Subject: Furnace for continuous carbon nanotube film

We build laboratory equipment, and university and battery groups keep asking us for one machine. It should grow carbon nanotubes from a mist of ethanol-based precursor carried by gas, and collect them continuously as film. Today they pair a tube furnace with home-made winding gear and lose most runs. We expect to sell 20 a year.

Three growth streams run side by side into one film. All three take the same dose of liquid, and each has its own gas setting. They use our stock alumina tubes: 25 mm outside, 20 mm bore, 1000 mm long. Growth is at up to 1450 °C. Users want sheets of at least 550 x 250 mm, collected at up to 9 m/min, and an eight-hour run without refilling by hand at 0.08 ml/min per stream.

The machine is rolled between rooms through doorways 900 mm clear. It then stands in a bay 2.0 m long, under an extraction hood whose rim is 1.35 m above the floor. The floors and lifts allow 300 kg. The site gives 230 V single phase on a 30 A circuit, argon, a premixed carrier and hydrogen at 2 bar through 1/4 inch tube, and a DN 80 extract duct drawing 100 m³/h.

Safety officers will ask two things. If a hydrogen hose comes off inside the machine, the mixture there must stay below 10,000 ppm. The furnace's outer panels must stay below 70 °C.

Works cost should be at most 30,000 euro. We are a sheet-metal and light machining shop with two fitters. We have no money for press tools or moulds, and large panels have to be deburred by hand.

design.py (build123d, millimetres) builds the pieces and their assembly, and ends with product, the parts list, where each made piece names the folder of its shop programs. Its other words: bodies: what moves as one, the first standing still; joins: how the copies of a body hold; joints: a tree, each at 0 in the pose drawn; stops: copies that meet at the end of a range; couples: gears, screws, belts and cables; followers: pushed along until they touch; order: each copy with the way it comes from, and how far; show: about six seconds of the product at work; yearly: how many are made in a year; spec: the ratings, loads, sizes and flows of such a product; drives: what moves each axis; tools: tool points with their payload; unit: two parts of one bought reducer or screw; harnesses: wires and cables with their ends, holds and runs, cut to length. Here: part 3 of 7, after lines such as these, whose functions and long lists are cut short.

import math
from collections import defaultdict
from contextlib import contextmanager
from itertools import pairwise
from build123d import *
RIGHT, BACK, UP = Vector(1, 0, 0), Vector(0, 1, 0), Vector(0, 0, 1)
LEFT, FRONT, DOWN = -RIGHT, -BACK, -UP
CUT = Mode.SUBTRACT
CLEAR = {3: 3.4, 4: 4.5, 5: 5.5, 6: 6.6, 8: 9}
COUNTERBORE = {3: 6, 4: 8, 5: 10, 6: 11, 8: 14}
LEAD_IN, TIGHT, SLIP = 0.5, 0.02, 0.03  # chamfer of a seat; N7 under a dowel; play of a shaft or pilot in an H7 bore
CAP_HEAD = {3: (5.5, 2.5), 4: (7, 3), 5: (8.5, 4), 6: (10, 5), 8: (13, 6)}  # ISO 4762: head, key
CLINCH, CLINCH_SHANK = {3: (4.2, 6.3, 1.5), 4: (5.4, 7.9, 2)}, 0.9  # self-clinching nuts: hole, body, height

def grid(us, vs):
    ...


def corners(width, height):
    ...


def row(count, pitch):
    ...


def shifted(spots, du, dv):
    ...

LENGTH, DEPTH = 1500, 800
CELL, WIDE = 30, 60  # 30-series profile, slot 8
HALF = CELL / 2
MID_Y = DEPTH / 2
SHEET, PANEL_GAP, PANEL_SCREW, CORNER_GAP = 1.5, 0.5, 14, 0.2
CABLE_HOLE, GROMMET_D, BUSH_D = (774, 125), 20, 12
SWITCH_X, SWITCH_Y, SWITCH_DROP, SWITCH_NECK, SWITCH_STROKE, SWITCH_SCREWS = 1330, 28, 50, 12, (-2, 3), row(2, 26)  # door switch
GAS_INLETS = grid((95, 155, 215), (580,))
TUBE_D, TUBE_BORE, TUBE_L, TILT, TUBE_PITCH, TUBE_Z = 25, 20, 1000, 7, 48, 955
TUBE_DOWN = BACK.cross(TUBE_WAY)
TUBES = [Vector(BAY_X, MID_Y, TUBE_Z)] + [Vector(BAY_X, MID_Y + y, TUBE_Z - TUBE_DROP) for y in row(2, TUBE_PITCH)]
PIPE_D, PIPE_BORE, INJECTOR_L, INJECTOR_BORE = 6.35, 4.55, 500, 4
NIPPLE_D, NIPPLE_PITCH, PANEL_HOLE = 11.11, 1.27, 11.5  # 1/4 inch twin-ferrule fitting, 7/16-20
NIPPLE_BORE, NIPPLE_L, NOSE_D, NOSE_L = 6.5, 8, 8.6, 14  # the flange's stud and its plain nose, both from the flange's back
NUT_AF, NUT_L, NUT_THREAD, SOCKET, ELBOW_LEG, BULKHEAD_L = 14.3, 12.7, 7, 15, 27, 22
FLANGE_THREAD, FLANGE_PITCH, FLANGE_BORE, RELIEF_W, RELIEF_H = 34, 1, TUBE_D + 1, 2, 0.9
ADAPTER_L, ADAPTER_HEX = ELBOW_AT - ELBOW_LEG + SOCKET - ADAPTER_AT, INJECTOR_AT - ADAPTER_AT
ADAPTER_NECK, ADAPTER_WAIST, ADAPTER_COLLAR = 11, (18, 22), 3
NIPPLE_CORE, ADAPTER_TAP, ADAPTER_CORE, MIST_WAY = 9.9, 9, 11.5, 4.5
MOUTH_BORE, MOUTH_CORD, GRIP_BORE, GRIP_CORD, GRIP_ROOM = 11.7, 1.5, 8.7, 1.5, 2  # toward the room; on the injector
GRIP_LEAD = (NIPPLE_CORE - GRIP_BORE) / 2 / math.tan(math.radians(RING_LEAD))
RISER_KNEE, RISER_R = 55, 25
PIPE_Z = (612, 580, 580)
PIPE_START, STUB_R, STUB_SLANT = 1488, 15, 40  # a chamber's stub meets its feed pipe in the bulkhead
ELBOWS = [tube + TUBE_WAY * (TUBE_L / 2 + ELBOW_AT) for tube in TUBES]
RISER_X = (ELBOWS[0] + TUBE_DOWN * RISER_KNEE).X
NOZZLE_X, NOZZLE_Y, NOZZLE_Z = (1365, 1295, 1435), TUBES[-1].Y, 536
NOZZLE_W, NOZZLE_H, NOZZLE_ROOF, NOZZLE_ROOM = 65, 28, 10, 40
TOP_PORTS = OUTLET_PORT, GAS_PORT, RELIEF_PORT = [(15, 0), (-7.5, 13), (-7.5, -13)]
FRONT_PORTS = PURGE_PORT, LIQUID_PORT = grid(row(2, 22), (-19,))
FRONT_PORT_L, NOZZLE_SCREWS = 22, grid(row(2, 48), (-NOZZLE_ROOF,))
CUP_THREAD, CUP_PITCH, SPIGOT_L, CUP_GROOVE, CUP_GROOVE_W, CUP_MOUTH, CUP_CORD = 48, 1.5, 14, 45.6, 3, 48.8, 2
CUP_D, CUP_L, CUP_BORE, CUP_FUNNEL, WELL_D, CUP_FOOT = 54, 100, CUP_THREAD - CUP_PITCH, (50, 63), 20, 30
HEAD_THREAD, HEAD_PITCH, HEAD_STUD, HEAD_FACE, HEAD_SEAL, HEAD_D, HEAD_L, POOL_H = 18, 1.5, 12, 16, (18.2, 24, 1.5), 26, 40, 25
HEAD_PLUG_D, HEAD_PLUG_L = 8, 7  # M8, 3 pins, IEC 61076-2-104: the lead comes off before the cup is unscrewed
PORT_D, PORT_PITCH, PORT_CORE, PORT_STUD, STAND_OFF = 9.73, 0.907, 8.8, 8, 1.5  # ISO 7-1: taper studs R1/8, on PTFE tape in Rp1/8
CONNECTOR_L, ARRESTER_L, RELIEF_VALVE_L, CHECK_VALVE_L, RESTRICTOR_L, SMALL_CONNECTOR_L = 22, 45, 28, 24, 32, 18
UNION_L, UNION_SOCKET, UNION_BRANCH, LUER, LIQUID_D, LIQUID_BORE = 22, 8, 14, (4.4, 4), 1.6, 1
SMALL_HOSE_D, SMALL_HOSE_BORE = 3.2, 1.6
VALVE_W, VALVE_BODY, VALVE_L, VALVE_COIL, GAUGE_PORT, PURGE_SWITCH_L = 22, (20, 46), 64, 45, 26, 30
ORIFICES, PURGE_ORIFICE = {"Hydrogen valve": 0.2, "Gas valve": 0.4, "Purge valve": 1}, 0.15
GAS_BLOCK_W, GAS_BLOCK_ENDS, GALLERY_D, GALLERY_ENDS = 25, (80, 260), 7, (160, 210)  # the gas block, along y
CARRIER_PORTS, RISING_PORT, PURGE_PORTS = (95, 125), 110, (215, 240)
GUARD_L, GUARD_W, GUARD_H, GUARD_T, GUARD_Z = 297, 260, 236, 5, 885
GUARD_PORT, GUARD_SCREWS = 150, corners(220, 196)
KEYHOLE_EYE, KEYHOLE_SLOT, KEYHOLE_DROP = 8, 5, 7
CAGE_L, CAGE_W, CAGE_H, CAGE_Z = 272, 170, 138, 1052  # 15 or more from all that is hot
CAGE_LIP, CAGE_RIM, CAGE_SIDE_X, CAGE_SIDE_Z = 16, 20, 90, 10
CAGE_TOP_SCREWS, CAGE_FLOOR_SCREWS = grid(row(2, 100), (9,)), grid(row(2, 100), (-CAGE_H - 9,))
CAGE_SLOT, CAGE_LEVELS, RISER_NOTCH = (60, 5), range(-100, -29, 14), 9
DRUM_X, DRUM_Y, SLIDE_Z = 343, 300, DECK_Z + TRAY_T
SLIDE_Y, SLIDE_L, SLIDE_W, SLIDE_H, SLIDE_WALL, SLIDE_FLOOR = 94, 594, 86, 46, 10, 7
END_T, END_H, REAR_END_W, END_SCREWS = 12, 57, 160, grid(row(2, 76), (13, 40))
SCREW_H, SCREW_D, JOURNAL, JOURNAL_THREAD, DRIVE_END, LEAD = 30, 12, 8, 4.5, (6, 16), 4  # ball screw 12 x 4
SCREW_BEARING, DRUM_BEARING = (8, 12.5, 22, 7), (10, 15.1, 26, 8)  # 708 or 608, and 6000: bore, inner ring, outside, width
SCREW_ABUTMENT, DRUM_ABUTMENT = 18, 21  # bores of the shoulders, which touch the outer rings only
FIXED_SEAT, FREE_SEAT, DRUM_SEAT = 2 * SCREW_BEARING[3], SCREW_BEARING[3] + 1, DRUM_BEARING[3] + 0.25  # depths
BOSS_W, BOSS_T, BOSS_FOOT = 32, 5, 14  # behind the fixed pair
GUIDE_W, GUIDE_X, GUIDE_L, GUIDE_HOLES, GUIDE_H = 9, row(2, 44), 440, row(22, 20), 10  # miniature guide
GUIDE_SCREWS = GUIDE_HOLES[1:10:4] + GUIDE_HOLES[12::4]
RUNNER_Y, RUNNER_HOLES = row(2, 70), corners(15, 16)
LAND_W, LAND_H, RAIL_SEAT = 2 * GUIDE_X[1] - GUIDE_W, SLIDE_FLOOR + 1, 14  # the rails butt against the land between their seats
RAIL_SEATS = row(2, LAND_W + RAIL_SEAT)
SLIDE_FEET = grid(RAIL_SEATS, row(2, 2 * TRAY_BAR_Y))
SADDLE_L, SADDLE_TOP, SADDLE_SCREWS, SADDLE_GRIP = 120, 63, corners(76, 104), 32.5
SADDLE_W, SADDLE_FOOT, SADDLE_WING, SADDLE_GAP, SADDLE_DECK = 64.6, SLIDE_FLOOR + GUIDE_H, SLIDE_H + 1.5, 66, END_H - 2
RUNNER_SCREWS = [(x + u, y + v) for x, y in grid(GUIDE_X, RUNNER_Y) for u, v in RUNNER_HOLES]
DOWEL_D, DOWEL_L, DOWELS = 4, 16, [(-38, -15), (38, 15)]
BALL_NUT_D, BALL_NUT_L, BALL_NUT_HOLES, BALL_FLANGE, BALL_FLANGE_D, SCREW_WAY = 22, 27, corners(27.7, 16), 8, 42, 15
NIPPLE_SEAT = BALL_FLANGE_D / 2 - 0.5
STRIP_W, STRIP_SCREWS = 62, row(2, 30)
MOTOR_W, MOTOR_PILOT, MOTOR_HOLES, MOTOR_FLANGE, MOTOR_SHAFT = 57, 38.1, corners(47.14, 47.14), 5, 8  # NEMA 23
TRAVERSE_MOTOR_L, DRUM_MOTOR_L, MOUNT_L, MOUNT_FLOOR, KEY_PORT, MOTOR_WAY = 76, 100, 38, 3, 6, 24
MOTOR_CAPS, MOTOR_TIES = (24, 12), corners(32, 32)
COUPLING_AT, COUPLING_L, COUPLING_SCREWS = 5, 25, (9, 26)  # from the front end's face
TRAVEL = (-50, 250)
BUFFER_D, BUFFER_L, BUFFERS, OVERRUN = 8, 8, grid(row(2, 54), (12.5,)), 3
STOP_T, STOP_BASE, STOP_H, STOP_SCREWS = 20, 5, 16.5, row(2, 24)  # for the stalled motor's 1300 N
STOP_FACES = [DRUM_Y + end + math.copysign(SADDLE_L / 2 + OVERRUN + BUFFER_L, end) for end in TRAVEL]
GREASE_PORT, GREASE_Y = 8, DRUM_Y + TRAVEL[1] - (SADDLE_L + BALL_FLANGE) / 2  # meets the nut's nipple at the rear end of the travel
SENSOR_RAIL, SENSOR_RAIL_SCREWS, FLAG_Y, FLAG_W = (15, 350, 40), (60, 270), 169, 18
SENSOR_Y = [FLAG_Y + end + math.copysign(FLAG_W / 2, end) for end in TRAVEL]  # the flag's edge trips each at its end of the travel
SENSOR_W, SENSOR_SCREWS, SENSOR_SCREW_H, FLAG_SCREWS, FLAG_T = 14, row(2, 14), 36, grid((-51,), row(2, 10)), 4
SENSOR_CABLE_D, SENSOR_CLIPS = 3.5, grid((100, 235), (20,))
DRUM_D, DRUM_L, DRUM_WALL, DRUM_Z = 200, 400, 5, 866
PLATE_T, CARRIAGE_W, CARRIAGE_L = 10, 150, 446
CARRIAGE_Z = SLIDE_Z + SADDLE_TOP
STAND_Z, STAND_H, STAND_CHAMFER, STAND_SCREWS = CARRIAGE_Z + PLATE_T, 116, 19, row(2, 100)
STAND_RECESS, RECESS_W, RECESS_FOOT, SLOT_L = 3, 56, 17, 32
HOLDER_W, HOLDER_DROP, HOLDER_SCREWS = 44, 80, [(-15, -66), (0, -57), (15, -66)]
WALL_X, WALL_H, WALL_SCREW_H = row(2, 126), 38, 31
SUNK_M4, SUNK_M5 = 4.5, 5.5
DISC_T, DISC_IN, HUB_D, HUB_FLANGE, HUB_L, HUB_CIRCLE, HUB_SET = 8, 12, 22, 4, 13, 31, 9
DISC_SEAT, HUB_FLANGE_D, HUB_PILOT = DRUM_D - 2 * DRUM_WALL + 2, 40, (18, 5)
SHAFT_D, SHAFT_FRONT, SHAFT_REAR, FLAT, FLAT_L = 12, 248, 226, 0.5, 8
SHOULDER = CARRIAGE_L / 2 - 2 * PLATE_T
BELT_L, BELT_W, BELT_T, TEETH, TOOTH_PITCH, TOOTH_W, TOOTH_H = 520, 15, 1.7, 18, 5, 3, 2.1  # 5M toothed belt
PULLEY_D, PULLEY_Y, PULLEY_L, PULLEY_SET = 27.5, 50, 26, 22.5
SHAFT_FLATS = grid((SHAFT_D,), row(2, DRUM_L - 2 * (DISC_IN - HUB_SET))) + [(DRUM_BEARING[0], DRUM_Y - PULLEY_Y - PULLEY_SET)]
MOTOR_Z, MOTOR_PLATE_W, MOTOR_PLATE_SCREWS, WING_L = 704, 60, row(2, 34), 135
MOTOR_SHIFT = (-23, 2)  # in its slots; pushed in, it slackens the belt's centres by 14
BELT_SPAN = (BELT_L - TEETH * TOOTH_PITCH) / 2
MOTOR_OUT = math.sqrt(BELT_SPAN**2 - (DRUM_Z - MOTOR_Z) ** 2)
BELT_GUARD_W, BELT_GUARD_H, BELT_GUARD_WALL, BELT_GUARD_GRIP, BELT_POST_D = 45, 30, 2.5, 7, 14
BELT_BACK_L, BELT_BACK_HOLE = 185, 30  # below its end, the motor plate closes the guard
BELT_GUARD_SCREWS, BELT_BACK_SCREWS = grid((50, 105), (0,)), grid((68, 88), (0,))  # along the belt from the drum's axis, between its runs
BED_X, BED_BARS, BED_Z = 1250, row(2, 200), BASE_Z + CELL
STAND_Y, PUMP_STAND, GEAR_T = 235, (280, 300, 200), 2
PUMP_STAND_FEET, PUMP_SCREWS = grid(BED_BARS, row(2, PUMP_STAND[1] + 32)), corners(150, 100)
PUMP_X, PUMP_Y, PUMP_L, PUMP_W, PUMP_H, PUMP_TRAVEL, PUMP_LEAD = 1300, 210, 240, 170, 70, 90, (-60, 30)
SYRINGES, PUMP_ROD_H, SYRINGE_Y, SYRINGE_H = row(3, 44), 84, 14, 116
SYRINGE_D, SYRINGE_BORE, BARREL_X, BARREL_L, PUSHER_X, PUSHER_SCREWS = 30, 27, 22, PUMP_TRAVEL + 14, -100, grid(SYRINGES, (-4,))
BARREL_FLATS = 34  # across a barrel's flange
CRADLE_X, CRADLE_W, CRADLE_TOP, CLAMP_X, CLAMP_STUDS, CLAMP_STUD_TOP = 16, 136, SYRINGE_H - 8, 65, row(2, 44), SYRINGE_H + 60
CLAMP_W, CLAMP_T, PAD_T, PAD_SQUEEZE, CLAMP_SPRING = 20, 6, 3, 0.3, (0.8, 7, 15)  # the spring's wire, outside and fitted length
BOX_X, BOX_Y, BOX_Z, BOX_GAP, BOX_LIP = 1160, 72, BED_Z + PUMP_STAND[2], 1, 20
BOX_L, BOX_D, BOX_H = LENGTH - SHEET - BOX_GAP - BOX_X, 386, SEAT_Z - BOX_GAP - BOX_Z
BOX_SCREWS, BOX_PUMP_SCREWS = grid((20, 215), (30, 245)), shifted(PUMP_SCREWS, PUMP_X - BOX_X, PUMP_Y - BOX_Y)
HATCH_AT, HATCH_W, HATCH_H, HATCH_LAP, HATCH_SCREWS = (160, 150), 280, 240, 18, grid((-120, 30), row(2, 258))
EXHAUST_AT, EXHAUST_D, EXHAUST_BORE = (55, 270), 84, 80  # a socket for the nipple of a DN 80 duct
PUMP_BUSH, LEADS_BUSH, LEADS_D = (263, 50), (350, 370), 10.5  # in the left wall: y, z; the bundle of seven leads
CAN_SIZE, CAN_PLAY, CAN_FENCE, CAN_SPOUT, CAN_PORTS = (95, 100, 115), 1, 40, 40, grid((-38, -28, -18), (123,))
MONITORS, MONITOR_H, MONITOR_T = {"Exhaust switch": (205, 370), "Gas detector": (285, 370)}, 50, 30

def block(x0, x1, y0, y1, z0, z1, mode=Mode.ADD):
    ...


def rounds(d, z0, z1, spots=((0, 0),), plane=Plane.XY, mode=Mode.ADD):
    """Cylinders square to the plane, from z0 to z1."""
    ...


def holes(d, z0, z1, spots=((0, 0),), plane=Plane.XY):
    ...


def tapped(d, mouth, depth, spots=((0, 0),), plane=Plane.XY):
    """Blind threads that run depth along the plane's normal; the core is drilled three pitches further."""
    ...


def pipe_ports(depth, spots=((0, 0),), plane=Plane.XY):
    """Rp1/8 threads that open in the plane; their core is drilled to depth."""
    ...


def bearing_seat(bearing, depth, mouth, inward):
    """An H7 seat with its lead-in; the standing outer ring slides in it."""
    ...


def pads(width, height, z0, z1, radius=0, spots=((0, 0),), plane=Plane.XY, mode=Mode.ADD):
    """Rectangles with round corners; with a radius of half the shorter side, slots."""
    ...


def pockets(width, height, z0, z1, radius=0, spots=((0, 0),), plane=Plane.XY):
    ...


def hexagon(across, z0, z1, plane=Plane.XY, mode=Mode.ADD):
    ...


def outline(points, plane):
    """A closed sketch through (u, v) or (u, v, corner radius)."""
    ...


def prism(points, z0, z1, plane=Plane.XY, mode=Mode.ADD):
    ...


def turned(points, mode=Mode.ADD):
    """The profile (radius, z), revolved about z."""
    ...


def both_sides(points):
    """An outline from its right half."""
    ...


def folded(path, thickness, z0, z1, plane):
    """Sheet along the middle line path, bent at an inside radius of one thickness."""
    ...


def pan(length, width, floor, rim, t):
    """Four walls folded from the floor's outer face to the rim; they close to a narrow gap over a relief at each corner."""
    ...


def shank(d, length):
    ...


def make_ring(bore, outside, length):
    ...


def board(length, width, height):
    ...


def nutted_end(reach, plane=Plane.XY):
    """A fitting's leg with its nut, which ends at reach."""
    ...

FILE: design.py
def make_elbow():
    with BuildPart() as elbow:
        Box(12.7, 12.7, 12.7)
        chamfer(elbow.edges(), 1)
        for plane in (Plane.XY, Plane.YZ):
            nutted_end(ELBOW_LEG, plane)
        for plane, bore in ((Plane.XY, 4.8), (Plane.YZ, 4.6)):
            holes(PIPE_D, ELBOW_LEG - SOCKET, ELBOW_LEG, plane=plane)
            holes(bore, -2.6, ELBOW_LEG, plane=plane)
    return elbow.part


def make_injector_adapter():
    """It screws onto the flange and ends in a stub for the elbow, so that steel takes the pipe's loads past the injector."""
    mouth, core, grip = MOUTH_BORE / 2, NIPPLE_CORE / 2, GRIP_BORE / 2
    with BuildPart() as adapter:
        hexagon(NUT_AF, 0, ADAPTER_WAIST[0])
        rounds(ADAPTER_NECK, 0, ADAPTER_HEX + ADAPTER_COLLAR)
        hexagon(NUT_AF, ADAPTER_WAIST[1], ADAPTER_HEX)
        rounds(PIPE_D, 0, ADAPTER_L)
        for d, depth in ((NIPPLE_D, ADAPTER_TAP), (NIPPLE_BORE, ADAPTER_HEX), (MIST_WAY, ADAPTER_L)):
            holes(d, 0, depth)
        turned([(0, 0), (mouth + 0.2, 0), (mouth, 0.4), (mouth, RELIEF_W), (core, RELIEF_W), (core, ADAPTER_CORE),
                (grip, ADAPTER_CORE + GRIP_LEAD), (grip, NOSE_L + GRIP_ROOM), (0, NOSE_L + GRIP_ROOM)], CUT)  # both rings' bores, with lead-ins
    return adapter.part


def make_bulkhead_union():
    """Bored through; its origin is the panel's outer face."""
    with BuildPart() as union:
        nutted_end(22)
        hexagon(16, 0, 5)
        rounds(NIPPLE_D, -BULKHEAD_L, 0)
        holes(PIPE_D, -BULKHEAD_L, 22)
    return union.part


def riser_line(k):
    """Start, knee and end of tube k's riser, from the middle of the upper elbow, which leans with the tube."""
    seat, knee = ELBOW_LEG - SOCKET, TUBE_DOWN * RISER_KNEE
    return TUBE_DOWN * seat, knee, Vector(knee.X, 0, PIPE_Z[k] + seat - ELBOWS[k].Z)


def bent_pipe(line, radius):
    with BuildPart() as pipe:
        with BuildLine():
            FilletPolyline(*line, radius=radius)
        with BuildSketch(Plane(line[0], BACK, line[1] - line[0])):
            Circle(PIPE_D / 2)
            Circle(PIPE_BORE / 2, mode=CUT)
        sweep()
    return pipe.part


def make_long_riser():
    return bent_pipe(riser_line(0), RISER_R)


def make_short_riser():
    return bent_pipe(riser_line(1), RISER_R)


def make_feed_pipe():
    return make_ring(PIPE_BORE, PIPE_D, RISER_X - ELBOW_LEG + SOCKET - PIPE_START)


def stub_line(k):
    """Start, knees and end of tube k's stub, from its bulkhead to its chamber's outlet"""
    over = Vector(NOZZLE_X[k] + OUTLET_PORT[0] - PIPE_START, NOZZLE_Y - TUBES[k].Y)
    crank = [Vector(over.X + over.Y / math.tan(math.radians(STUB_SLANT)), 0)] if over.Y else []
    return [Vector(), *crank, over, over + UP * (NOZZLE_Z + STAND_OFF + CONNECTOR_L - SOCKET - PIPE_Z[k])]


def make_upper_mist_stub():
    return bent_pipe(stub_line(0), STUB_R)


def make_long_mist_stub():
    return bent_pipe(stub_line(1), STUB_R)


def make_mist_stub():
    return bent_pipe(stub_line(2), STUB_R)


def make_mist_nozzle():
    """The chamber's cap, with all its ports; its origin is the middle of its top"""
    thread, neck, end = CUP_THREAD / 2, -NOZZLE_H - CUP_GROOVE_W, -NOZZLE_H - SPIGOT_L
    with BuildPart() as nozzle:
        pads(NOZZLE_W, NOZZLE_W, -NOZZLE_H, 0)
        turned([(0, -NOZZLE_H), (CUP_GROOVE / 2, -NOZZLE_H), (CUP_GROOVE / 2, neck), (thread, neck), (thread, end + 1), (thread - 1, end), (0, end)])
        holes(NOZZLE_ROOM, end, -NOZZLE_ROOF)
        pipe_ports(NOZZLE_ROOF, TOP_PORTS)
        pipe_ports(FRONT_PORT_L, FRONT_PORTS, Plane.XZ.offset(NOZZLE_W / 2))
        tapped(5, -NOZZLE_W / 2, 8, NOZZLE_SCREWS, Plane.XZ)
    return nozzle.part


def make_mist_cup():
    """Knurled, and screwed on by hand; its funnel leads all drops back to the well over the head. Its origin is its mouth"""
    r, mouth, bore, (upper, lower) = CUP_D / 2, CUP_MOUTH / 2, CUP_BORE / 2, CUP_FUNNEL
    with BuildPart() as cup:
        turned([(0, 0), (r - LEAD_IN, 0), (r, -LEAD_IN), (r, -upper - 2), (CUP_FOOT / 2, -lower - 1), (CUP_FOOT / 2, 1 - CUP_L), (CUP_FOOT / 2 - 1, -CUP_L), (0, -CUP_L)])
        turned([(0, 0), (mouth + 0.3, 0), (mouth, -0.6), (mouth, -CUP_GROOVE_W), (bore, -CUP_GROOVE_W), (bore, -upper),
                (WELL_D / 2, -lower), (WELL_D / 2, HEAD_STUD - CUP_L), (0, HEAD_STUD - CUP_L)], CUT)
        holes(CUP_THREAD, -SPIGOT_L - 2 * CUP_PITCH, 0)
        holes(HEAD_THREAD, -CUP_L, 0)
    return cup.part


def make_mist_head():
    """Its transducer faces up into the pool, beside a probe for the level; its origin is under the hexagon"""
    with BuildPart() as head:
        rounds(2, -HEAD_FACE - POOL_H, 0, [(0, 6.5)])
        rounds(16, -HEAD_FACE, 0)
        rounds(HEAD_THREAD, -HEAD_STUD, 0)
        hexagon(27, 0, 6)
        rounds(HEAD_D, 0, HEAD_L - HEAD_PLUG_L)
        rounds(HEAD_PLUG_D, 0, HEAD_L)
    return head.part


def make_luer_union():
    """A Luer socket and two check valves: the syringe feeds by the end, and refills by the branch"""
    (mouth, floor), bore, branch = LUER, LIQUID_BORE / 2, [(0, UNION_L / 2)]
    with BuildPart() as union:
        rounds(7, 0, UNION_L)
        rounds(10, 6, UNION_L - 6)  # a grip for the fingers
        rounds(7, -UNION_BRANCH, 0, branch, Plane.XZ)
        turned([(0, 0), (mouth / 2, 0), (floor / 2, UNION_SOCKET), (bore, UNION_SOCKET), (bore, UNION_L), (0, UNION_L)], CUT)
        holes(SMALL_HOSE_BORE, -UNION_BRANCH, 0, branch, Plane.XZ)
    return union.part


def make_gas_connector(length=CONNECTOR_L):
    """From a taper stud to a nut for 1/4 inch"""
    with BuildPart() as connector:
        rounds(PORT_D, -PORT_STUD, 0)
        nutted_end(length)
        hexagon(NUT_AF, 0, length - SOCKET - 2)
        holes(PIPE_D, length - SOCKET, length)
        holes(MIST_WAY, -PORT_STUD, length)
    return connector.part


def make_flame_arrester():
    return make_gas_connector(ARRESTER_L)


def make_small_connector(length, bore, orifice=None):
    """From a taper stud to a nut for a fine hose"""
    with BuildPart() as connector:
        rounds(PORT_D, -PORT_STUD, 0)
        hexagon(11, 0, length - 12)
        rounds(8, 0, length)
        hexagon(11, length - 9, length - 1)
        holes(bore, 1 - PORT_STUD, length)
        holes(orifice or bore, -PORT_STUD, 0)
    return connector.part


def make_relief_valve():
    """It vents a choked line into the exhausted box: 0.2 bar pushes a reactor tube with 10 N, where its rings hold 30. It is drawn shut"""
    with BuildPart() as valve:
        rounds(PORT_D, -PORT_STUD, 0)
        hexagon(NUT_AF, 0, RELIEF_VALVE_L - 8)
        rounds(13, 0, RELIEF_VALVE_L)
        holes(MIST_WAY, -PORT_STUD, 4)
        holes(8, 6, RELIEF_VALVE_L)
    return valve.part


def make_check_valve():
    """From a tube stub to a taper stud; it is drawn open"""
    with BuildPart() as valve:
        rounds(PORT_D, -PORT_STUD, 0)
        hexagon(NUT_AF, 0, CHECK_VALVE_L - 4)
        rounds(PIPE_D, 0, CHECK_VALVE_L + SOCKET)
        holes(4, -PORT_STUD, CHECK_VALVE_L + SOCKET)
    return valve.part


def make_port_plug():
    with BuildPart() as plug:  # DIN 906
        rounds(PORT_D, -PORT_STUD, 0)
        hexagon(5, -4, 0, mode=CUT)
    return plug.part


def make_gas_block():
    """z along it, and x upward. One gallery leads hydrogen or argon to the three meters, the other the purge past them"""
    half = GAS_BLOCK_W / 2
    with BuildPart() as bar:
        pads(GAS_BLOCK_W, GAS_BLOCK_W, *GAS_BLOCK_ENDS)
        for mouth, floor, out in zip(GAS_BLOCK_ENDS, GALLERY_ENDS, (DOWN, UP)):
            holes(GALLERY_D, mouth, floor)
            pipe_ports(PORT_STUD + 2, plane=Plane((0, 0, mouth), RIGHT, out))
        pipe_ports(half, [(y, 0) for y, _ in GAS_INLETS], Plane.ZX.offset(half))
        pipe_ports(half, grid((0,), CARRIER_PORTS + PURGE_PORTS), Plane.XZ.offset(half))
        pipe_ports(half, [(0, RISING_PORT)], Plane.YZ.offset(half))
    return bar.part


def make_gas_valve(name):
    """z along the flow, from the tip of the stub that the inlet's bulkhead grips; it is drawn open"""
    middle = sum(VALVE_BODY) / 2
    with BuildPart() as valve:
        rounds(PIPE_D, 0, middle)
        pads(VALVE_W, VALVE_W, *VALVE_BODY, 2)
        rounds(VALVE_W - 2, 0, VALVE_COIL, [(0, middle)], Plane.YZ)
        nutted_end(VALVE_L - middle, Plane.XY.offset(middle))
        holes(4, 0, middle - 1)
        holes(ORIFICES[name], 0, VALVE_L)
        holes(4, middle, VALVE_L)
        holes(PIPE_D, VALVE_L - SOCKET, VALVE_L)
    return valve.part


def make_purge_valve():
    """With a gauge port ahead of its seat"""
    with BuildPart() as valve:
        add(make_gas_valve("Purge valve"))
        holes(5, -VALVE_W / 2, -4, [(0, GAUGE_PORT)], Plane.YZ)
        holes(2, -VALVE_W / 2, 0, [(0, GAUGE_PORT)], Plane.YZ)
    return valve.part


def make_purge_switch():
    with BuildPart() as switch:
        rounds(5, -5, 0)
        hexagon(14, 0, 6)
        rounds(13, 0, PURGE_SWITCH_L)
        holes(2, -5, 2)
    return switch.part


# ---- Outlet guard


def make_guard_back():
    """It hangs on its slackened screws by keyholes, and so never rests on the tubes."""
    with BuildPart() as back:
        pads(GUARD_W - 2 * GUARD_T, GUARD_H - 2 * GUARD_T, 0, GUARD_T)
        holes(GUARD_PORT, 0, GUARD_T)
        holes(KEYHOLE_EYE, 0, GUARD_T, shifted(GUARD_SCREWS, 0, -KEYHOLE_DROP))
        pockets(KEYHOLE_SLOT, KEYHOLE_DROP + KEYHOLE_SLOT, 0, GUARD_T, KEYHOLE_SLOT / 2, shifted(GUARD_SCREWS, 0, -KEYHOLE_DROP / 2))
    return back.part


def make_guard_side():
    return board(GUARD_L, GUARD_H - 2 * GUARD_T, GUARD_T)


def make_guard_top():
    return board(GUARD_L, GUARD_W, GUARD_T)


# ---- Inlet guard: y away from the housing


def make_inlet_guard():
    """Its origin is the middle of its top; it is open below and toward the housing, and so comes off over the pipes."""
    end, mid, flange = CAGE_L / 2, SHEET / 2, CAGE_W / 2 - 10
    length, width = CAGE_SLOT
    with BuildPart() as guard:
        pan(CAGE_W, CAGE_L, 0, -CAGE_H, SHEET)
        split(bisect_by=Plane.XZ, keep=Keep.BOTTOM)
        extrude(guard.faces().sort_by(Axis.Y)[0], end - 3 * SHEET)
        folded([(10 - end, -mid), (mid - end, -mid), (mid - end, CAGE_LIP)], SHEET, -flange, flange, Plane.YZ)
        pockets(width, length, -SHEET, 0, width / 2, grid(row(10, 14), row(3, 76)))
        pockets(length, width, -CAGE_W, CAGE_W, width / 2, grid(row(3, 76), CAGE_LEVELS), Plane.YZ)
        pockets(length, width, -CAGE_L, 0, width / 2, grid(row(2, 76), CAGE_LEVELS), Plane.XZ)
        holes(CLEAR[4], end - SHEET, end, CAGE_TOP_SCREWS, Plane.XZ)
        holes(CLEAR[4], -CAGE_W, CAGE_W, [(CAGE_SIDE_X, CAGE_SIDE_Z - CAGE_H)], Plane.YZ)
    return guard.part


def make_inlet_guard_floor():
    """Its origin is the middle of its underside; the risers enter its notches from the far end."""
    end, mid, flange, wall = CAGE_L / 2, SHEET / 2, CAGE_W / 2 - 10, CAGE_W / 2 - 1.5 * SHEET
    length, width = CAGE_SLOT
    with BuildPart() as floor:
        folded(both_sides([(wall, CAGE_RIM), (wall, mid)]), SHEET, SHEET + CORNER_GAP - end, end - 3 * SHEET, Plane.XZ)
        folded([(10 - end, mid), (mid - end, mid), (mid - end, -CAGE_LIP)], SHEET, -flange, flange, Plane.YZ)
        pockets(width, length, 0, SHEET, width / 2, grid(row(10, 14), (-76, 0)))
        notch = RISER_X - LENGTH - end + (length - RISER_NOTCH) / 2
        pockets(RISER_NOTCH, length, 0, SHEET, RISER_NOTCH / 2, grid(row(3, TUBE_PITCH / 2), (notch,)))
        holes(CLEAR[4], end - SHEET, end, [(x, z + CAGE_H) for x, z in CAGE_FLOOR_SCREWS], Plane.XZ)
        holes(CLINCH[4][0], -CAGE_W, CAGE_W, [(CAGE_SIDE_X, CAGE_SIDE_Z)], Plane.YZ)
    return floor.part


# ---- Traverse slide: y upward from the slide's underside, z toward the front


def slide_section():
    half, inner = SLIDE_W / 2, SLIDE_W / 2 - SLIDE_WALL
    return outline(both_sides([(half, 0), (half, SLIDE_H, 0.5), (inner, SLIDE_H, 0.5), (inner, LAND_H, 0.5)]), Plane.XY)


def make_slide_body():
    middle = SLIDE_Y - MID_Y
    stops = [SLIDE_Y - y - math.copysign(STOP_T / 2, end) for y, end in zip(STOP_FACES, TRAVEL)]
    with BuildPart() as body:
        extrude(slide_section(), SLIDE_L, DOWN)
        pockets(RAIL_SEAT, 2 * (LAND_H - SLIDE_FLOOR), -SLIDE_L, 0, 0, grid(RAIL_SEATS, (LAND_H,)))
        tapped(4, 0, -12, END_SCREWS)
        tapped(4, -SLIDE_L, 12, END_SCREWS)
        holes(3, -LAND_H, 0, [(x, middle + z) for x, z in grid(GUIDE_X, GUIDE_SCREWS)], Plane.XZ)
        holes(4, -LAND_H, 0, grid(STOP_SCREWS, stops), Plane.XZ)
        holes(CLEAR[6], -LAND_H, 0, [(x, middle + z) for x, z in SLIDE_FEET], Plane.XZ)
        holes(4, -SLIDE_W / 2, 0, [(SLIDE_H / 2, -z) for z in SENSOR_RAIL_SCREWS], Plane.YZ)
        holes(GREASE_PORT, -SLIDE_W / 2, 0, [(SCREW_H, SLIDE_Y - GREASE_Y)], Plane.YZ)
    return body.part


def make_end_stop():
    """Its horns carry the buffers, on either side of the ball nut and under its grease nipple; z toward the saddle"""
    with BuildPart() as stop:
        prism(both_sides([(32, 0), (32, STOP_H, 2), (22, STOP_H, 2), (22, STOP_BASE, 5.5)]), -STOP_T, 0)
        tapped(3, 0, -8, BUFFERS)
        holes(CLEAR[4], -STOP_BASE, 0, grid(STOP_SCREWS, (-STOP_T / 2,)), Plane.XZ)
    return stop.part


def make_buffer():
    with BuildPart() as buffer:
        turned([*shank(3, 6), (BUFFER_D / 2, 0), (BUFFER_D / 2, BUFFER_L, 1), (0, BUFFER_L)])
    return buffer.part


def slide_end(width, seat, boss=0):
    """z outward from the body's end; the bearings go in from outside."""
    with BuildPart() as end:
        prism(both_sides([(width / 2, 0), (width / 2, END_H, 2)]), 0, END_T)
        if boss:
            block(-BOSS_W / 2, BOSS_W / 2, BOSS_FOOT, END_H, -boss, 0)
        holes(SCREW_ABUTMENT, -boss, END_T, [(0, SCREW_H)])
        bearing_seat(SCREW_BEARING, seat, (0, SCREW_H, END_T), DOWN)
        holes(CLEAR[4], 0, END_T, END_SCREWS)
        holes(COUNTERBORE[4], END_T - SUNK_M4, END_T, END_SCREWS)
        tapped(3, -END_H, 7, grid(STRIP_SCREWS, (END_T / 2,)), Plane.XZ)
    return end.part


def make_slide_front_end():
    with BuildPart() as end:
        add(slide_end(SLIDE_W, FIXED_SEAT, BOSS_T))
        holes(4, 0, END_T, [(x, SCREW_H + y) for x, y in MOTOR_HOLES])
    return end.part


def make_slide_rear_end():
    """Its bearing floats, 1 short of the seat's floor."""
    return slide_end(REAR_END_W, FREE_SEAT)

def make_slide_cover():
    with BuildPart() as cover:
        pads(STRIP_W, SLIDE_L + 2 * END_T, 0, SHEET, 2)
        holes(CLEAR[3], 0, SHEET, grid(STRIP_SCREWS, row(2, SLIDE_L + END_T)))
    return cover.part


def make_motor_mount():
    """Its floor keeps the fixed pair of bearings in their seat."""
    with BuildPart() as mount:
        pads(MOTOR_W, MOTOR_W, 0, MOUNT_L, 4)
        holes(SCREW_ABUTMENT, 0, MOUNT_L)
        holes(MOTOR_PILOT, MOUNT_FLOOR, MOUNT_L)  # NEMA 23 pilot
        holes(CLEAR[4], 0, MOUNT_L, MOTOR_HOLES)
        holes(KEY_PORT, -MOTOR_W / 2, 0, grid((6,), COUPLING_SCREWS), Plane.YZ)  # key to the coupling
    return mount.part


def make_motor_case(length):
    """NEMA 23 stepper; its origin is the middle of its mounting face."""
    with BuildPart() as case:
        pads(MOTOR_W, MOTOR_W, -length, 0, 4)
        pockets(18, 18, -length, -MOTOR_FLANGE, 4, corners(MOTOR_W, MOTOR_W))
        chamfer(case.edges().group_by(Axis.Z)[0], 1)
        rounds(MOTOR_PILOT - SLIP, 0, 1.6)
        holes(5, -MOTOR_FLANGE, 0, MOTOR_HOLES)
        holes(MOTOR_SHAFT + 0.1, -length, 1.6)
        holes(12, -length, 2 - length)
        for seam in (MOTOR_CAPS[0] - length, -MOTOR_CAPS[1]):  # between the stator and its end caps
            cut = section(section_by=Plane.XY.offset(seam), mode=Mode.PRIVATE).face().outer_wire()
            extrude(Face(cut) - Face(cut.offset_2d(-LEAD_IN)), LEAD_IN, UP, mode=CUT)
        holes(COUNTERBORE[3] + 0.5, -length, 3.5 - length, MOTOR_TIES)
        rounds(CAP_HEAD[3][0], 0.5 - length, 3.5 - length, MOTOR_TIES)  # heads of the tie screws
        for x, y in MOTOR_TIES:
            hexagon(CAP_HEAD[3][1], -length, 2 - length, Plane((x, y, 0)), CUT)
    return case.part


def make_motor_shaft(length, reach):
    with BuildPart() as shaft:
        rounds(MOTOR_SHAFT, 1 - length, reach)
        block(MOTOR_SHAFT / 2 - FLAT, MOTOR_SHAFT, -4, 4, 6, reach, CUT)
    return shaft.part


def make_coupling():
    """Beam coupling: each end is slit, and drawn shut by a screw of its own"""
    ends = [z - COUPLING_AT for z in COUPLING_SCREWS]
    with BuildPart() as coupling:
        rounds(20, 0, COUPLING_L)
        holes(DRIVE_END[0], 0, COUPLING_L)
        holes(MOTOR_SHAFT, DRIVE_END[1] - COUPLING_AT, COUPLING_L)
        pockets(1, 8, -10, 0, 0, grid((0,), ends), Plane.XZ)
        pockets(20, 0.8, -10, 10, 0, [(4 * (-1) ** k, COUPLING_L / 2 + z) for k, z in enumerate(row(5, 2.2))], Plane.YZ)
        holes(5.8, -10, -3, grid((6,), ends), Plane.YZ)
        rounds(3, -3, 3, grid((6,), ends), Plane.YZ)
        rounds(5, -5.5, -3, grid((6,), ends), Plane.YZ)
    return coupling.part


def make_ball_screw():
    """Its origin is the body's front end; a nut draws the inner rings against each shoulder, and passes over the thinner drive end"""
    with BuildPart() as screw:
        rounds(SCREW_D, SCREW_BEARING[3] - END_T - SLIDE_L, END_T - FIXED_SEAT)
        rounds(JOURNAL, -SLIDE_L - END_T - JOURNAL_THREAD, END_T + JOURNAL_THREAD)
        rounds(DRIVE_END[0], END_T, END_T + DRIVE_END[1])
    return screw.part


def make_ball_nut():
    with BuildPart() as nut:
        rounds(BALL_FLANGE_D, 0, BALL_FLANGE)
        pads(2 * NIPPLE_SEAT, 30, 0, BALL_FLANGE, mode=Mode.INTERSECT)
        rounds(BALL_NUT_D - SLIP, -BALL_NUT_L, 0)
        holes(SCREW_D + 0.1, -BALL_NUT_L, BALL_FLANGE)
        holes(CLEAR[4], 0, BALL_FLANGE, BALL_NUT_HOLES)
        holes(6, -NIPPLE_SEAT, 7 - NIPPLE_SEAT, [(0, BALL_FLANGE / 2)], Plane.YZ)
        holes(2, -NIPPLE_SEAT, 0, [(0, BALL_FLANGE / 2)], Plane.YZ)
    return nut.part


def make_grease_nipple():
    with BuildPart() as funnel:  # DIN 3405
        hexagon(7, 0, 3)
        rounds(6, -5.5, 0)
        turned([(0, -5.5), (0.8, -5.5), (0.8, 1.5), (2.8, 3), (0, 3)], CUT)
    return funnel.part


def make_guide_rail():
    with BuildPart() as rail:
        prism(both_sides([(4.5, 0), (4.5, 3.5), (3.7, 4.3), (4.5, 5.1), (4.5, 6.5)]), -GUIDE_L / 2, GUIDE_L / 2, Plane.XZ)
        holes(3.5, 0, 6.5, grid((0,), GUIDE_HOLES))
        holes(6, 3, 6.5, grid((0,), GUIDE_HOLES))
    return rail.part


def make_guide_block():
    with BuildPart() as runner:
        pads(20, 40, 2, GUIDE_H)
        prism(both_sides([(4.55, 0), (4.55, 3.55), (3.8, 4.3), (4.55, 5.05), (4.55, 6.55)]), -20, 20, Plane.XZ, CUT)
        holes(3, GUIDE_H - 3, GUIDE_H, RUNNER_HOLES)
    return runner.part


def make_saddle():
    """Its wings reach round the cover strip to the carriage"""
    half, side, ear = SADDLE_L / 2, SADDLE_W / 2, SADDLE_GAP / 2
    section = [(side, SADDLE_FOOT), (side, SADDLE_WING), (SLIDE_W / 2, SADDLE_WING), (SLIDE_W / 2, SADDLE_TOP), (ear, SADDLE_TOP), (ear, SADDLE_DECK)]
    with BuildPart() as saddle:
        prism(both_sides(section), -half, half)
        holes(SCREW_WAY, -half, half, [(0, SCREW_H)])
        holes(BALL_NUT_D, half - BALL_NUT_L - 1, half, [(0, SCREW_H)])
        tapped(4, half, -10, [(x, SCREW_H + y) for x, y in BALL_NUT_HOLES])
        holes(CLEAR[3], -SADDLE_TOP, 0, RUNNER_SCREWS, Plane.XZ)
        holes(COUNTERBORE[3], -SADDLE_TOP, -SADDLE_FOOT - SADDLE_GRIP, RUNNER_SCREWS, Plane.XZ)
        holes(5, -SADDLE_TOP, -SADDLE_WING, SADDLE_SCREWS, Plane.XZ)
        holes(DOWEL_D - TIGHT, -SADDLE_TOP, -SADDLE_WING, [(x, -y) for x, y in DOWELS], Plane.XZ)
    return saddle.part


def make_sensor_rail():
    """Its origin is on the body's left face, at the front of the underside."""
    thick, length, height = SENSOR_RAIL
    sensors = [(middle - SLIDE_Y + y, SENSOR_SCREW_H) for middle in SENSOR_Y for y in SENSOR_SCREWS]
    with BuildPart() as rail:
        block(-thick, 0, 0, length, SLIDE_H - height, SLIDE_H)
        holes(CLEAR[4], -thick, 0, grid(SENSOR_RAIL_SCREWS, (SLIDE_H / 2,)), Plane.YZ)
        holes(COUNTERBORE[4], -thick, -thick / 2, grid(SENSOR_RAIL_SCREWS, (SLIDE_H / 2,)), Plane.YZ)
        holes(3, -thick, 0, sensors + SENSOR_CLIPS, Plane.YZ)
    return rail.part


def make_limit_sensor():
    """It senses upward; its origin is between its screws."""
    with BuildPart() as sensor:
        prism(both_sides([(11, -6), (11, 6), (7, 8), (7, SADDLE_TOP - FLAG_T - 2 - SENSOR_SCREW_H)]), 0, SENSOR_W)
        holes(CLEAR[3], 0, SENSOR_W, grid(SENSOR_SCREWS, (0,)))
    return sensor.part


def make_limit_flag():
    with BuildPart() as flag:
        pads(27, FLAG_W, -FLAG_T, 0, 2, [(-8.5, 0)])
        holes(CLEAR[3], -FLAG_T, 0, [(0, y) for _, y in FLAG_SCREWS])
    return flag.part


# ---- Carriage and drum


def make_carriage_base():
    half, front, wing = CARRIAGE_W / 2, -CARRIAGE_L / 2, MOTOR_OUT + MOTOR_PLATE_W / 2
    stands = grid(STAND_SCREWS, row(2, CARRIAGE_L - PLATE_T))
    shift, slots = MOTOR_SHIFT[1] - MOTOR_SHIFT[0], (MOTOR_OUT + sum(MOTOR_SHIFT) / 2, front + PLATE_T / 2)
    with BuildPart() as base:
        prism([(-half, front), (wing, front), (wing, front + WING_L, 4), (half, front + WING_L + 55, 8), (half, -front), (-half, -front)], 0, PLATE_T)
        holes(CLEAR[4], 0, PLATE_T, stands)
        holes(COUNTERBORE[4], 0, SUNK_M4, stands)
        pockets(shift + CLEAR[4], CLEAR[4], 0, PLATE_T, CLEAR[4] / 2, shifted(grid(MOTOR_PLATE_SCREWS, (0,)), *slots))
        pockets(shift + 2 * MOTOR_PLATE_SCREWS[1] + COUNTERBORE[4], COUNTERBORE[4], PLATE_T - SUNK_M4, PLATE_T, COUNTERBORE[4] / 2, [slots])
        holes(CLEAR[5], 0, PLATE_T, SADDLE_SCREWS)
        holes(COUNTERBORE[5], PLATE_T - SUNK_M5, PLATE_T, SADDLE_SCREWS)
        holes(DOWEL_D + SLIP, 0, PLATE_T, DOWELS)
        holes(3, 0, PLATE_T, [(x, FLAG_Y - DRUM_Y + y) for x, y in FLAG_SCREWS])
    return base.part


def stand_recess():
    """It sinks the holder's screws under the belt, and runs out at the top."""
    return outline(both_sides([(RECESS_W / 2, RECESS_FOOT, 7), (RECESS_W / 2, RECESS_FOOT + STAND_H, 7)]), Plane.XY.offset(PLATE_T - STAND_RECESS))


def make_drum_stand():
    """z outward from its inner face. The bearing holder rises in its slots to tension the belt."""
    half, axis = CARRIAGE_W / 2, DRUM_Z - STAND_Z
    with BuildPart() as stand:
        prism(both_sides([(half, 0), (half, STAND_H - STAND_CHAMFER, 6), (half - STAND_CHAMFER, STAND_H, 6)]), 0, PLATE_T)
        extrude(stand_recess(), STAND_RECESS, UP, mode=CUT)
        pockets(CLEAR[5], SLOT_L + CLEAR[5], 0, PLATE_T, CLEAR[5] / 2, [(x, axis + y + 3 - SLOT_L / 2) for x, y in HOLDER_SCREWS])
        holes(CLEAR[5], 0, PLATE_T, grid(WALL_X, (WALL_SCREW_H,)))
        holes(COUNTERBORE[5], PLATE_T - SUNK_M5, PLATE_T, grid(WALL_X, (WALL_SCREW_H,)))
        along = [u / BELT_SPAN for u, _ in BELT_GUARD_SCREWS + BELT_BACK_SCREWS]  # the front stand carries the belt guard
        holes(4, 0, PLATE_T, [(part * MOTOR_OUT, axis - part * (DRUM_Z - MOTOR_Z)) for part in along])
        tapped(4, 0, -10, grid(STAND_SCREWS, (PLATE_T / 2,)), Plane.XZ)
    return stand.part


def make_carriage_side():
    half = CARRIAGE_L / 2 - PLATE_T
    with BuildPart() as side:
        pads(PLATE_T, 2 * half, 0, WALL_H)
        tapped(5, half, -11, [(0, WALL_SCREW_H)], Plane.XZ)
        tapped(5, -half, 11, [(0, WALL_SCREW_H)], Plane.XZ)
    return side.part


def make_bearing_holder():
    """z outward from the shaft's shoulder; seat for a 6000 bearing, with end play."""
    with BuildPart() as holder:
        prism(both_sides([(HOLDER_W / 2, -HOLDER_DROP, 4), (HOLDER_W / 2, 17, 16)]), 0, PLATE_T)
        holes(DRUM_ABUTMENT, 0, PLATE_T)
        bearing_seat(DRUM_BEARING, DRUM_SEAT, (0, 0, 0), UP)
        holes(5, 0, PLATE_T, HOLDER_SCREWS)
    return holder.part


def make_motor_plate():
    with BuildPart() as plate:
        prism(both_sides([(MOTOR_PLATE_W / 2, -MOTOR_PLATE_W / 2, 3), (MOTOR_PLATE_W / 2, CARRIAGE_Z - MOTOR_Z)]), 0, PLATE_T)
        holes(MOTOR_PILOT, 0, 2)  # NEMA 23 pilot
        holes(MOTOR_WAY, 0, PLATE_T)
        holes(4, 0, PLATE_T, MOTOR_HOLES)
        tapped(4, MOTOR_Z - CARRIAGE_Z, 9, grid(MOTOR_PLATE_SCREWS, (PLATE_T / 2,)), Plane.XZ)
    return plate.part


HUB_SCREWS = [(HUB_CIRCLE / 2 * math.cos(math.radians(a)), HUB_CIRCLE / 2 * math.sin(math.radians(a))) for a in (60, 180, 300)]


def make_drum():
    """Each end is bored to a shoulder for its disc."""
    bore, seat, deep = DRUM_D / 2 - DRUM_WALL, DISC_SEAT / 2, DISC_IN + DISC_T
    end = [(bore, deep), (seat, deep), (seat, LEAD_IN), (seat + LEAD_IN, 0), (DRUM_D / 2, 0)]
    with BuildPart() as drum:
        turned(end + [(r, DRUM_L - z) for r, z in reversed(end)])
    return drum.part


def make_drum_disc():
    with BuildPart() as disc:
        rounds(DISC_SEAT - 0.1, -DISC_T, 0)
        holes(HUB_PILOT[0], -DISC_T, 0)
        holes(4, -DISC_T, 0, HUB_SCREWS)
    return disc.part


def make_drum_hub():
    bore, pilot, tip, c = SHAFT_D / 2, (HUB_PILOT[0] - 0.1) / 2, -HUB_PILOT[1], LEAD_IN
    with BuildPart() as hub:
        turned([(bore, tip + c), (bore + c, tip), (pilot - c, tip), (pilot, tip + c), (pilot, 0), (HUB_FLANGE_D / 2, 0), (HUB_FLANGE_D / 2, HUB_FLANGE),
                (HUB_D / 2, HUB_FLANGE), (HUB_D / 2, HUB_L - c), (HUB_D / 2 - c, HUB_L), (bore + c, HUB_L), (bore, HUB_L - c)])
        holes(CLEAR[4], 0, HUB_FLANGE, HUB_SCREWS)
        holes(4, 0, HUB_D / 2, [(0, HUB_SET)], Plane.YZ)
    return hub.part


def make_drum_shaft():
    """z toward the pulley from the drum's middle. The journals are k5, the ends eased, and each set screw has a flat."""
    body, journal, eased = (SHAFT_D - SLIP) / 2, (DRUM_BEARING[0] + 0.01) / 2, (DRUM_BEARING[0] - SLIP) / 2
    seat = SHOULDER + DRUM_BEARING[3]

    def half(tip):
        return [(body, SHOULDER), (journal, SHOULDER), (journal, seat), (eased, seat + 1), (eased, tip - LEAD_IN), (eased - LEAD_IN, tip), (0, tip)]

    with BuildPart() as shaft:
        turned(half(SHAFT_FRONT) + [(r, -z) for r, z in reversed(half(SHAFT_REAR))])
        for d, z in SHAFT_FLATS:
            block(d / 2 - FLAT, d, -d / 2, d / 2, z - FLAT_L / 2, z + FLAT_L / 2, CUT)
    return shaft.part


def make_pulley(bore):
    """z from its outer face toward its hub."""
    r = PULLEY_D / 2
    with BuildPart() as pulley:
        turned([(bore / 2, 0), (r - 2, 0), (r - 2, 0.5), (r + 3, 0.5), (r + 3, 1.5), (r, 1.5), (r, BELT_W + 2.5), (r + 3, BELT_W + 2.5),
                (r + 3, BELT_W + 3.5), (HUB_D / 2, BELT_W + 3.5), (HUB_D / 2, PULLEY_L), (bore / 2, PULLEY_L)])
        with BuildSketch(Plane.XY.offset(1.5)), PolarLocations(r, TEETH):
            SlotOverall(2 * TOOTH_H + 0.2, TOOTH_W + 0.2)
        extrude(amount=BELT_W + 1, mode=CUT)
        holes(4, 0, HUB_D / 2, [(0, PULLEY_SET)], Plane.YZ)
    return pulley.part


def make_belt():
    teeth = grid(row(round((BELT_SPAN - PULLEY_D) / TOOTH_PITCH) + 1, TOOTH_PITCH), row(2, PULLEY_D - 1))
    with BuildPart() as belt:
        with BuildSketch(), Locations((BELT_SPAN / 2, 0)):
            SlotCenterToCenter(BELT_SPAN, PULLEY_D + 2 * BELT_T)
            SlotCenterToCenter(BELT_SPAN, PULLEY_D, mode=CUT)
            with Locations(*teeth):
                SlotOverall(2 * TOOTH_H - 1, TOOTH_W, rotation=90)
        extrude(amount=BELT_W)
    return belt.part


def make_belt_guard():
    """x runs along the belt from the drum's axis, z outward; two posts between the belt's runs carry it."""
    width, room, middle = BELT_GUARD_W, BELT_GUARD_W - 2 * BELT_GUARD_WALL, [(BELT_SPAN / 2, 0)]
    with BuildPart() as guard:
        pads(BELT_SPAN + width, width, 0, BELT_GUARD_H, width / 2, middle)
        pockets(BELT_SPAN + room, room, 0, BELT_GUARD_H - BELT_GUARD_WALL, room / 2, middle)
        rounds(BELT_POST_D, 0, BELT_GUARD_H, BELT_GUARD_SCREWS)
        holes(CLEAR[4], 0, BELT_GUARD_H, BELT_GUARD_SCREWS)
        holes(COUNTERBORE[4], BELT_GUARD_GRIP, BELT_GUARD_H, BELT_GUARD_SCREWS)
    return guard.part


def make_belt_guard_back():
    """It closes the guard where no part of the carriage stands behind the belt."""
    half = BELT_GUARD_W / 2
    with BuildPart() as back:
        rounds(BELT_GUARD_W, 0, SHEET)
        block(0, BELT_BACK_L, -half, half, 0, SHEET)
        holes(BELT_BACK_HOLE, 0, SHEET)
        holes(CLEAR[4], 0, SHEET, BELT_GUARD_SCREWS + BELT_BACK_SCREWS)
    return back.part


# ---- Feed box and syringe pump


def make_pump_stand():
    length, width, height = PUMP_STAND
    mid = GEAR_T / 2
    with BuildPart() as stand:
        folded(both_sides([(width / 2 + 28, mid), (width / 2 - mid, mid), (width / 2 - mid, height - mid)]), GEAR_T, -length / 2, length / 2, Plane.YZ)
        holes(CLEAR[6], 0, GEAR_T, PUMP_STAND_FEET)
        for d, spots in ((CLEAR[4], BOX_PUMP_SCREWS), (CLINCH[4][0], BOX_SCREWS)):
            holes(d, height - GEAR_T, height, shifted(spots, BOX_X - BED_X, BOX_Y - STAND_Y))
    return stand.part


def make_feed_box():
    """Front, left and rear wall, which a lip stiffens for the mist chambers; the housing's floor is its roof, and the right panel its fourth side."""
    mid, rail = SHEET / 2, (LENGTH - WIDE - BOX_GAP - BOX_X, BOX_H - CELL - PANEL_GAP - SHEET)
    with BuildPart() as box:
        folded([(BOX_L, mid), (mid, mid), (mid, BOX_D - mid), (BOX_L - mid, BOX_D - mid), (BOX_L - mid, BOX_D + BOX_LIP)], SHEET, 0, BOX_H, Plane.XY)
        block(rail[0], BOX_L, 0, BOX_D + BOX_LIP, rail[1], BOX_H, CUT)
        pockets(HATCH_W, HATCH_H, -SHEET, 0, 10, [HATCH_AT], Plane.XZ)
        holes(CLINCH[4][0], -SHEET, 0, shifted(HATCH_SCREWS, *HATCH_AT), Plane.XZ)
        holes(EXHAUST_BORE, -BOX_D, SHEET - BOX_D, [EXHAUST_AT], Plane.XZ)
        holes(CLEAR[5], -BOX_D, SHEET - BOX_D, [spot for x in NOZZLE_X for spot in shifted(NOZZLE_SCREWS, x - BOX_X, NOZZLE_Z - BOX_Z)], Plane.XZ)
        holes(BUSH_D, 0, SHEET, [PUMP_BUSH], Plane.YZ)
        holes(GROMMET_D, 0, SHEET, [LEADS_BUSH], Plane.YZ)
        holes(SWITCH_NECK + 0.5, 0, SHEET, MONITORS.values(), Plane.YZ)
    return box.part


def make_drip_tray():
    """The box's floor, welded tight to its walls; it holds 1.6 l, where can, syringes and pools hold 1.2."""
    mid = SHEET / 2
    with BuildPart() as tray:
        folded([(SHEET, mid), (BOX_L - mid, mid), (BOX_L - mid, BOX_LIP)], SHEET, SHEET - BOX_D, -SHEET, Plane.XZ)
        fillet(tray.edges().filter_by(Axis.Z).group_by(Axis.X)[0], SHEET)
        holes(CLEAR[4], 0, SHEET, BOX_SCREWS + BOX_PUMP_SCREWS)
    return tray.part


def make_can_fence():
    """With the box's corner it makes a pocket; its origin is the can's."""
    x, y = (size / 2 + CAN_PLAY + SHEET / 2 for size in CAN_SIZE[:2])
    with BuildPart() as fence:
        folded([(HALF - x, -y), (x, -y), (x, y - HALF)], SHEET, 0, CAN_FENCE, Plane.XY)
    return fence.part


def make_stock_can():
    """Three dip tubes end in fittings beside its vented filler cap."""
    length, width, height = CAN_SIZE
    dips = [(CAN_SPOUT - 20, y) for y, _ in CAN_PORTS]
    with BuildPart() as can:
        pads(length, width, 0, height, 12)
        pockets(length - 2, width - 2, 1, height - 1, 11)
        rounds(45, height, height + 14, [(-15, 18)])
        pads(16, 34, height, height + 14, 2, dips[1:2])
        rounds(8, CAN_SPOUT - 20, CAN_SPOUT, CAN_PORTS, Plane.YZ)
        rounds(SMALL_HOSE_D, 3, height, dips)
        holes(SMALL_HOSE_BORE, 3, height + 10, dips)
        holes(2, CAN_SPOUT - 22, CAN_SPOUT, CAN_PORTS, Plane.YZ)
    return can.part


def make_exhaust_duct():
    return make_ring(EXHAUST_BORE, EXHAUST_D, DEPTH - BOX_Y - BOX_D)


def make_hatch():
    with BuildPart() as hatch:
        pads(HATCH_W + HATCH_LAP, HATCH_H + 2 * HATCH_LAP, 0, GUARD_T)
        holes(CLEAR[5], 0, GUARD_T, HATCH_SCREWS)
    return hatch.part


def make_monitor(width):
    """Its case and contact stay outside the box, and its neck looks in."""
    with BuildPart() as monitor:
        pads(width, MONITOR_H, 0, MONITOR_T, 4)
        rounds(SWITCH_NECK, -12, 0)
        holes(6, -12, 0)
    return monitor.part


def make_pump_case():
    """Its V cradles take barrels from 12 to 30."""
    half, side, apex = PUMP_L / 2, CRADLE_W / 2, SYRINGE_H - SYRINGE_D / math.sqrt(2)
    with BuildPart() as case:
        prism([(-PUMP_W / 2, 0), (PUMP_W / 2, 0), (PUMP_W / 2, PUMP_H, 2), (25 - PUMP_W / 2, PUMP_H, 4), (-PUMP_W / 2, 50, 4)], -half, half, Plane.YZ)
        pockets(80, 26, PUMP_W / 2 - 1, PUMP_W / 2, 2, [(-55, 26)], Plane.XZ)  # display
        pads(14, 10, PUMP_W / 2, PUMP_W / 2 + 1, 2, grid((15, 40, 65, 90), (18, 34)), Plane.XZ)  # keys
        block(-half, 12 - half, SYRINGE_Y - side, SYRINGE_Y + side, PUMP_H, PUMP_ROD_H + 12)
        block(CRADLE_X, half - 20, SYRINGE_Y - side, SYRINGE_Y + side, PUMP_H, CRADLE_TOP)
        block(CRADLE_X, BARREL_X + 9, SYRINGE_Y - side, SYRINGE_Y + side, PUMP_H, SYRINGE_H)
        rounds(8, 12 - half, CRADLE_X, [(SYRINGE_Y + y, PUMP_ROD_H) for y in SYRINGES], Plane.YZ)  # guide rods and lead screw
        for y in SYRINGES:
            prism(shifted([(0, apex), (SYRINGE_H - apex, SYRINGE_H), (apex - SYRINGE_H, SYRINGE_H)], SYRINGE_Y + y, 0), CRADLE_X, half, Plane.YZ, CUT)
        pockets(3, BARREL_FLATS + 0.2, apex - 2, SYRINGE_H, 0, [(BARREL_X + 1.5, SYRINGE_Y + y) for y in SYRINGES])  # for the barrels' flanges
        rounds(4, CRADLE_TOP, CLAMP_STUD_TOP, [(CLAMP_X, SYRINGE_Y + y) for y in CLAMP_STUDS])
        holes(4, 0, 8, PUMP_SCREWS)
    return case.part


def make_pump_pusher():
    """z along the syringes, from the back of the pusher on the middle one's axis."""
    rods = PUMP_ROD_H - SYRINGE_H
    with BuildPart() as pusher:
        prism(both_sides([(CRADLE_W / 2, rods - 11), (CRADLE_W / 2, 12, 4)]), 0, 22)
        holes(8.1, 0, 22, grid(SYRINGES, (rods,)))
        pockets(28, 56, 15, 18, 14, grid(SYRINGES, (10,)))
        pockets(13, 40, 18, 22, 6.5, grid(SYRINGES, (4,)))
        holes(4, 0, 15, PUSHER_SCREWS)
    return pusher.part


def make_syringe_clamp(thickness):
    """The bar, or the rubber under it."""
    with BuildPart() as clamp:
        pads(CLAMP_W, CRADLE_W - 16, 0, thickness, 4)
        holes(CLEAR[4], 0, thickness, grid((0,), CLAMP_STUDS))
    return clamp.part


def make_clamp_spring():
    """10 short of its free length it presses with 20 N; a barrel cracks at 170."""
    wire, outside, length = CLAMP_SPRING
    with BuildPart() as spring:
        with BuildLine():
            coil = Helix((length - wire) / 7.5, length - wire, (outside - wire) / 2, (0, 0, wire / 2))
        with BuildSketch(Plane(coil @ 0, z_dir=coil % 0)):
            Circle(wire / 2)
        sweep(is_frenet=True)
    return spring.part
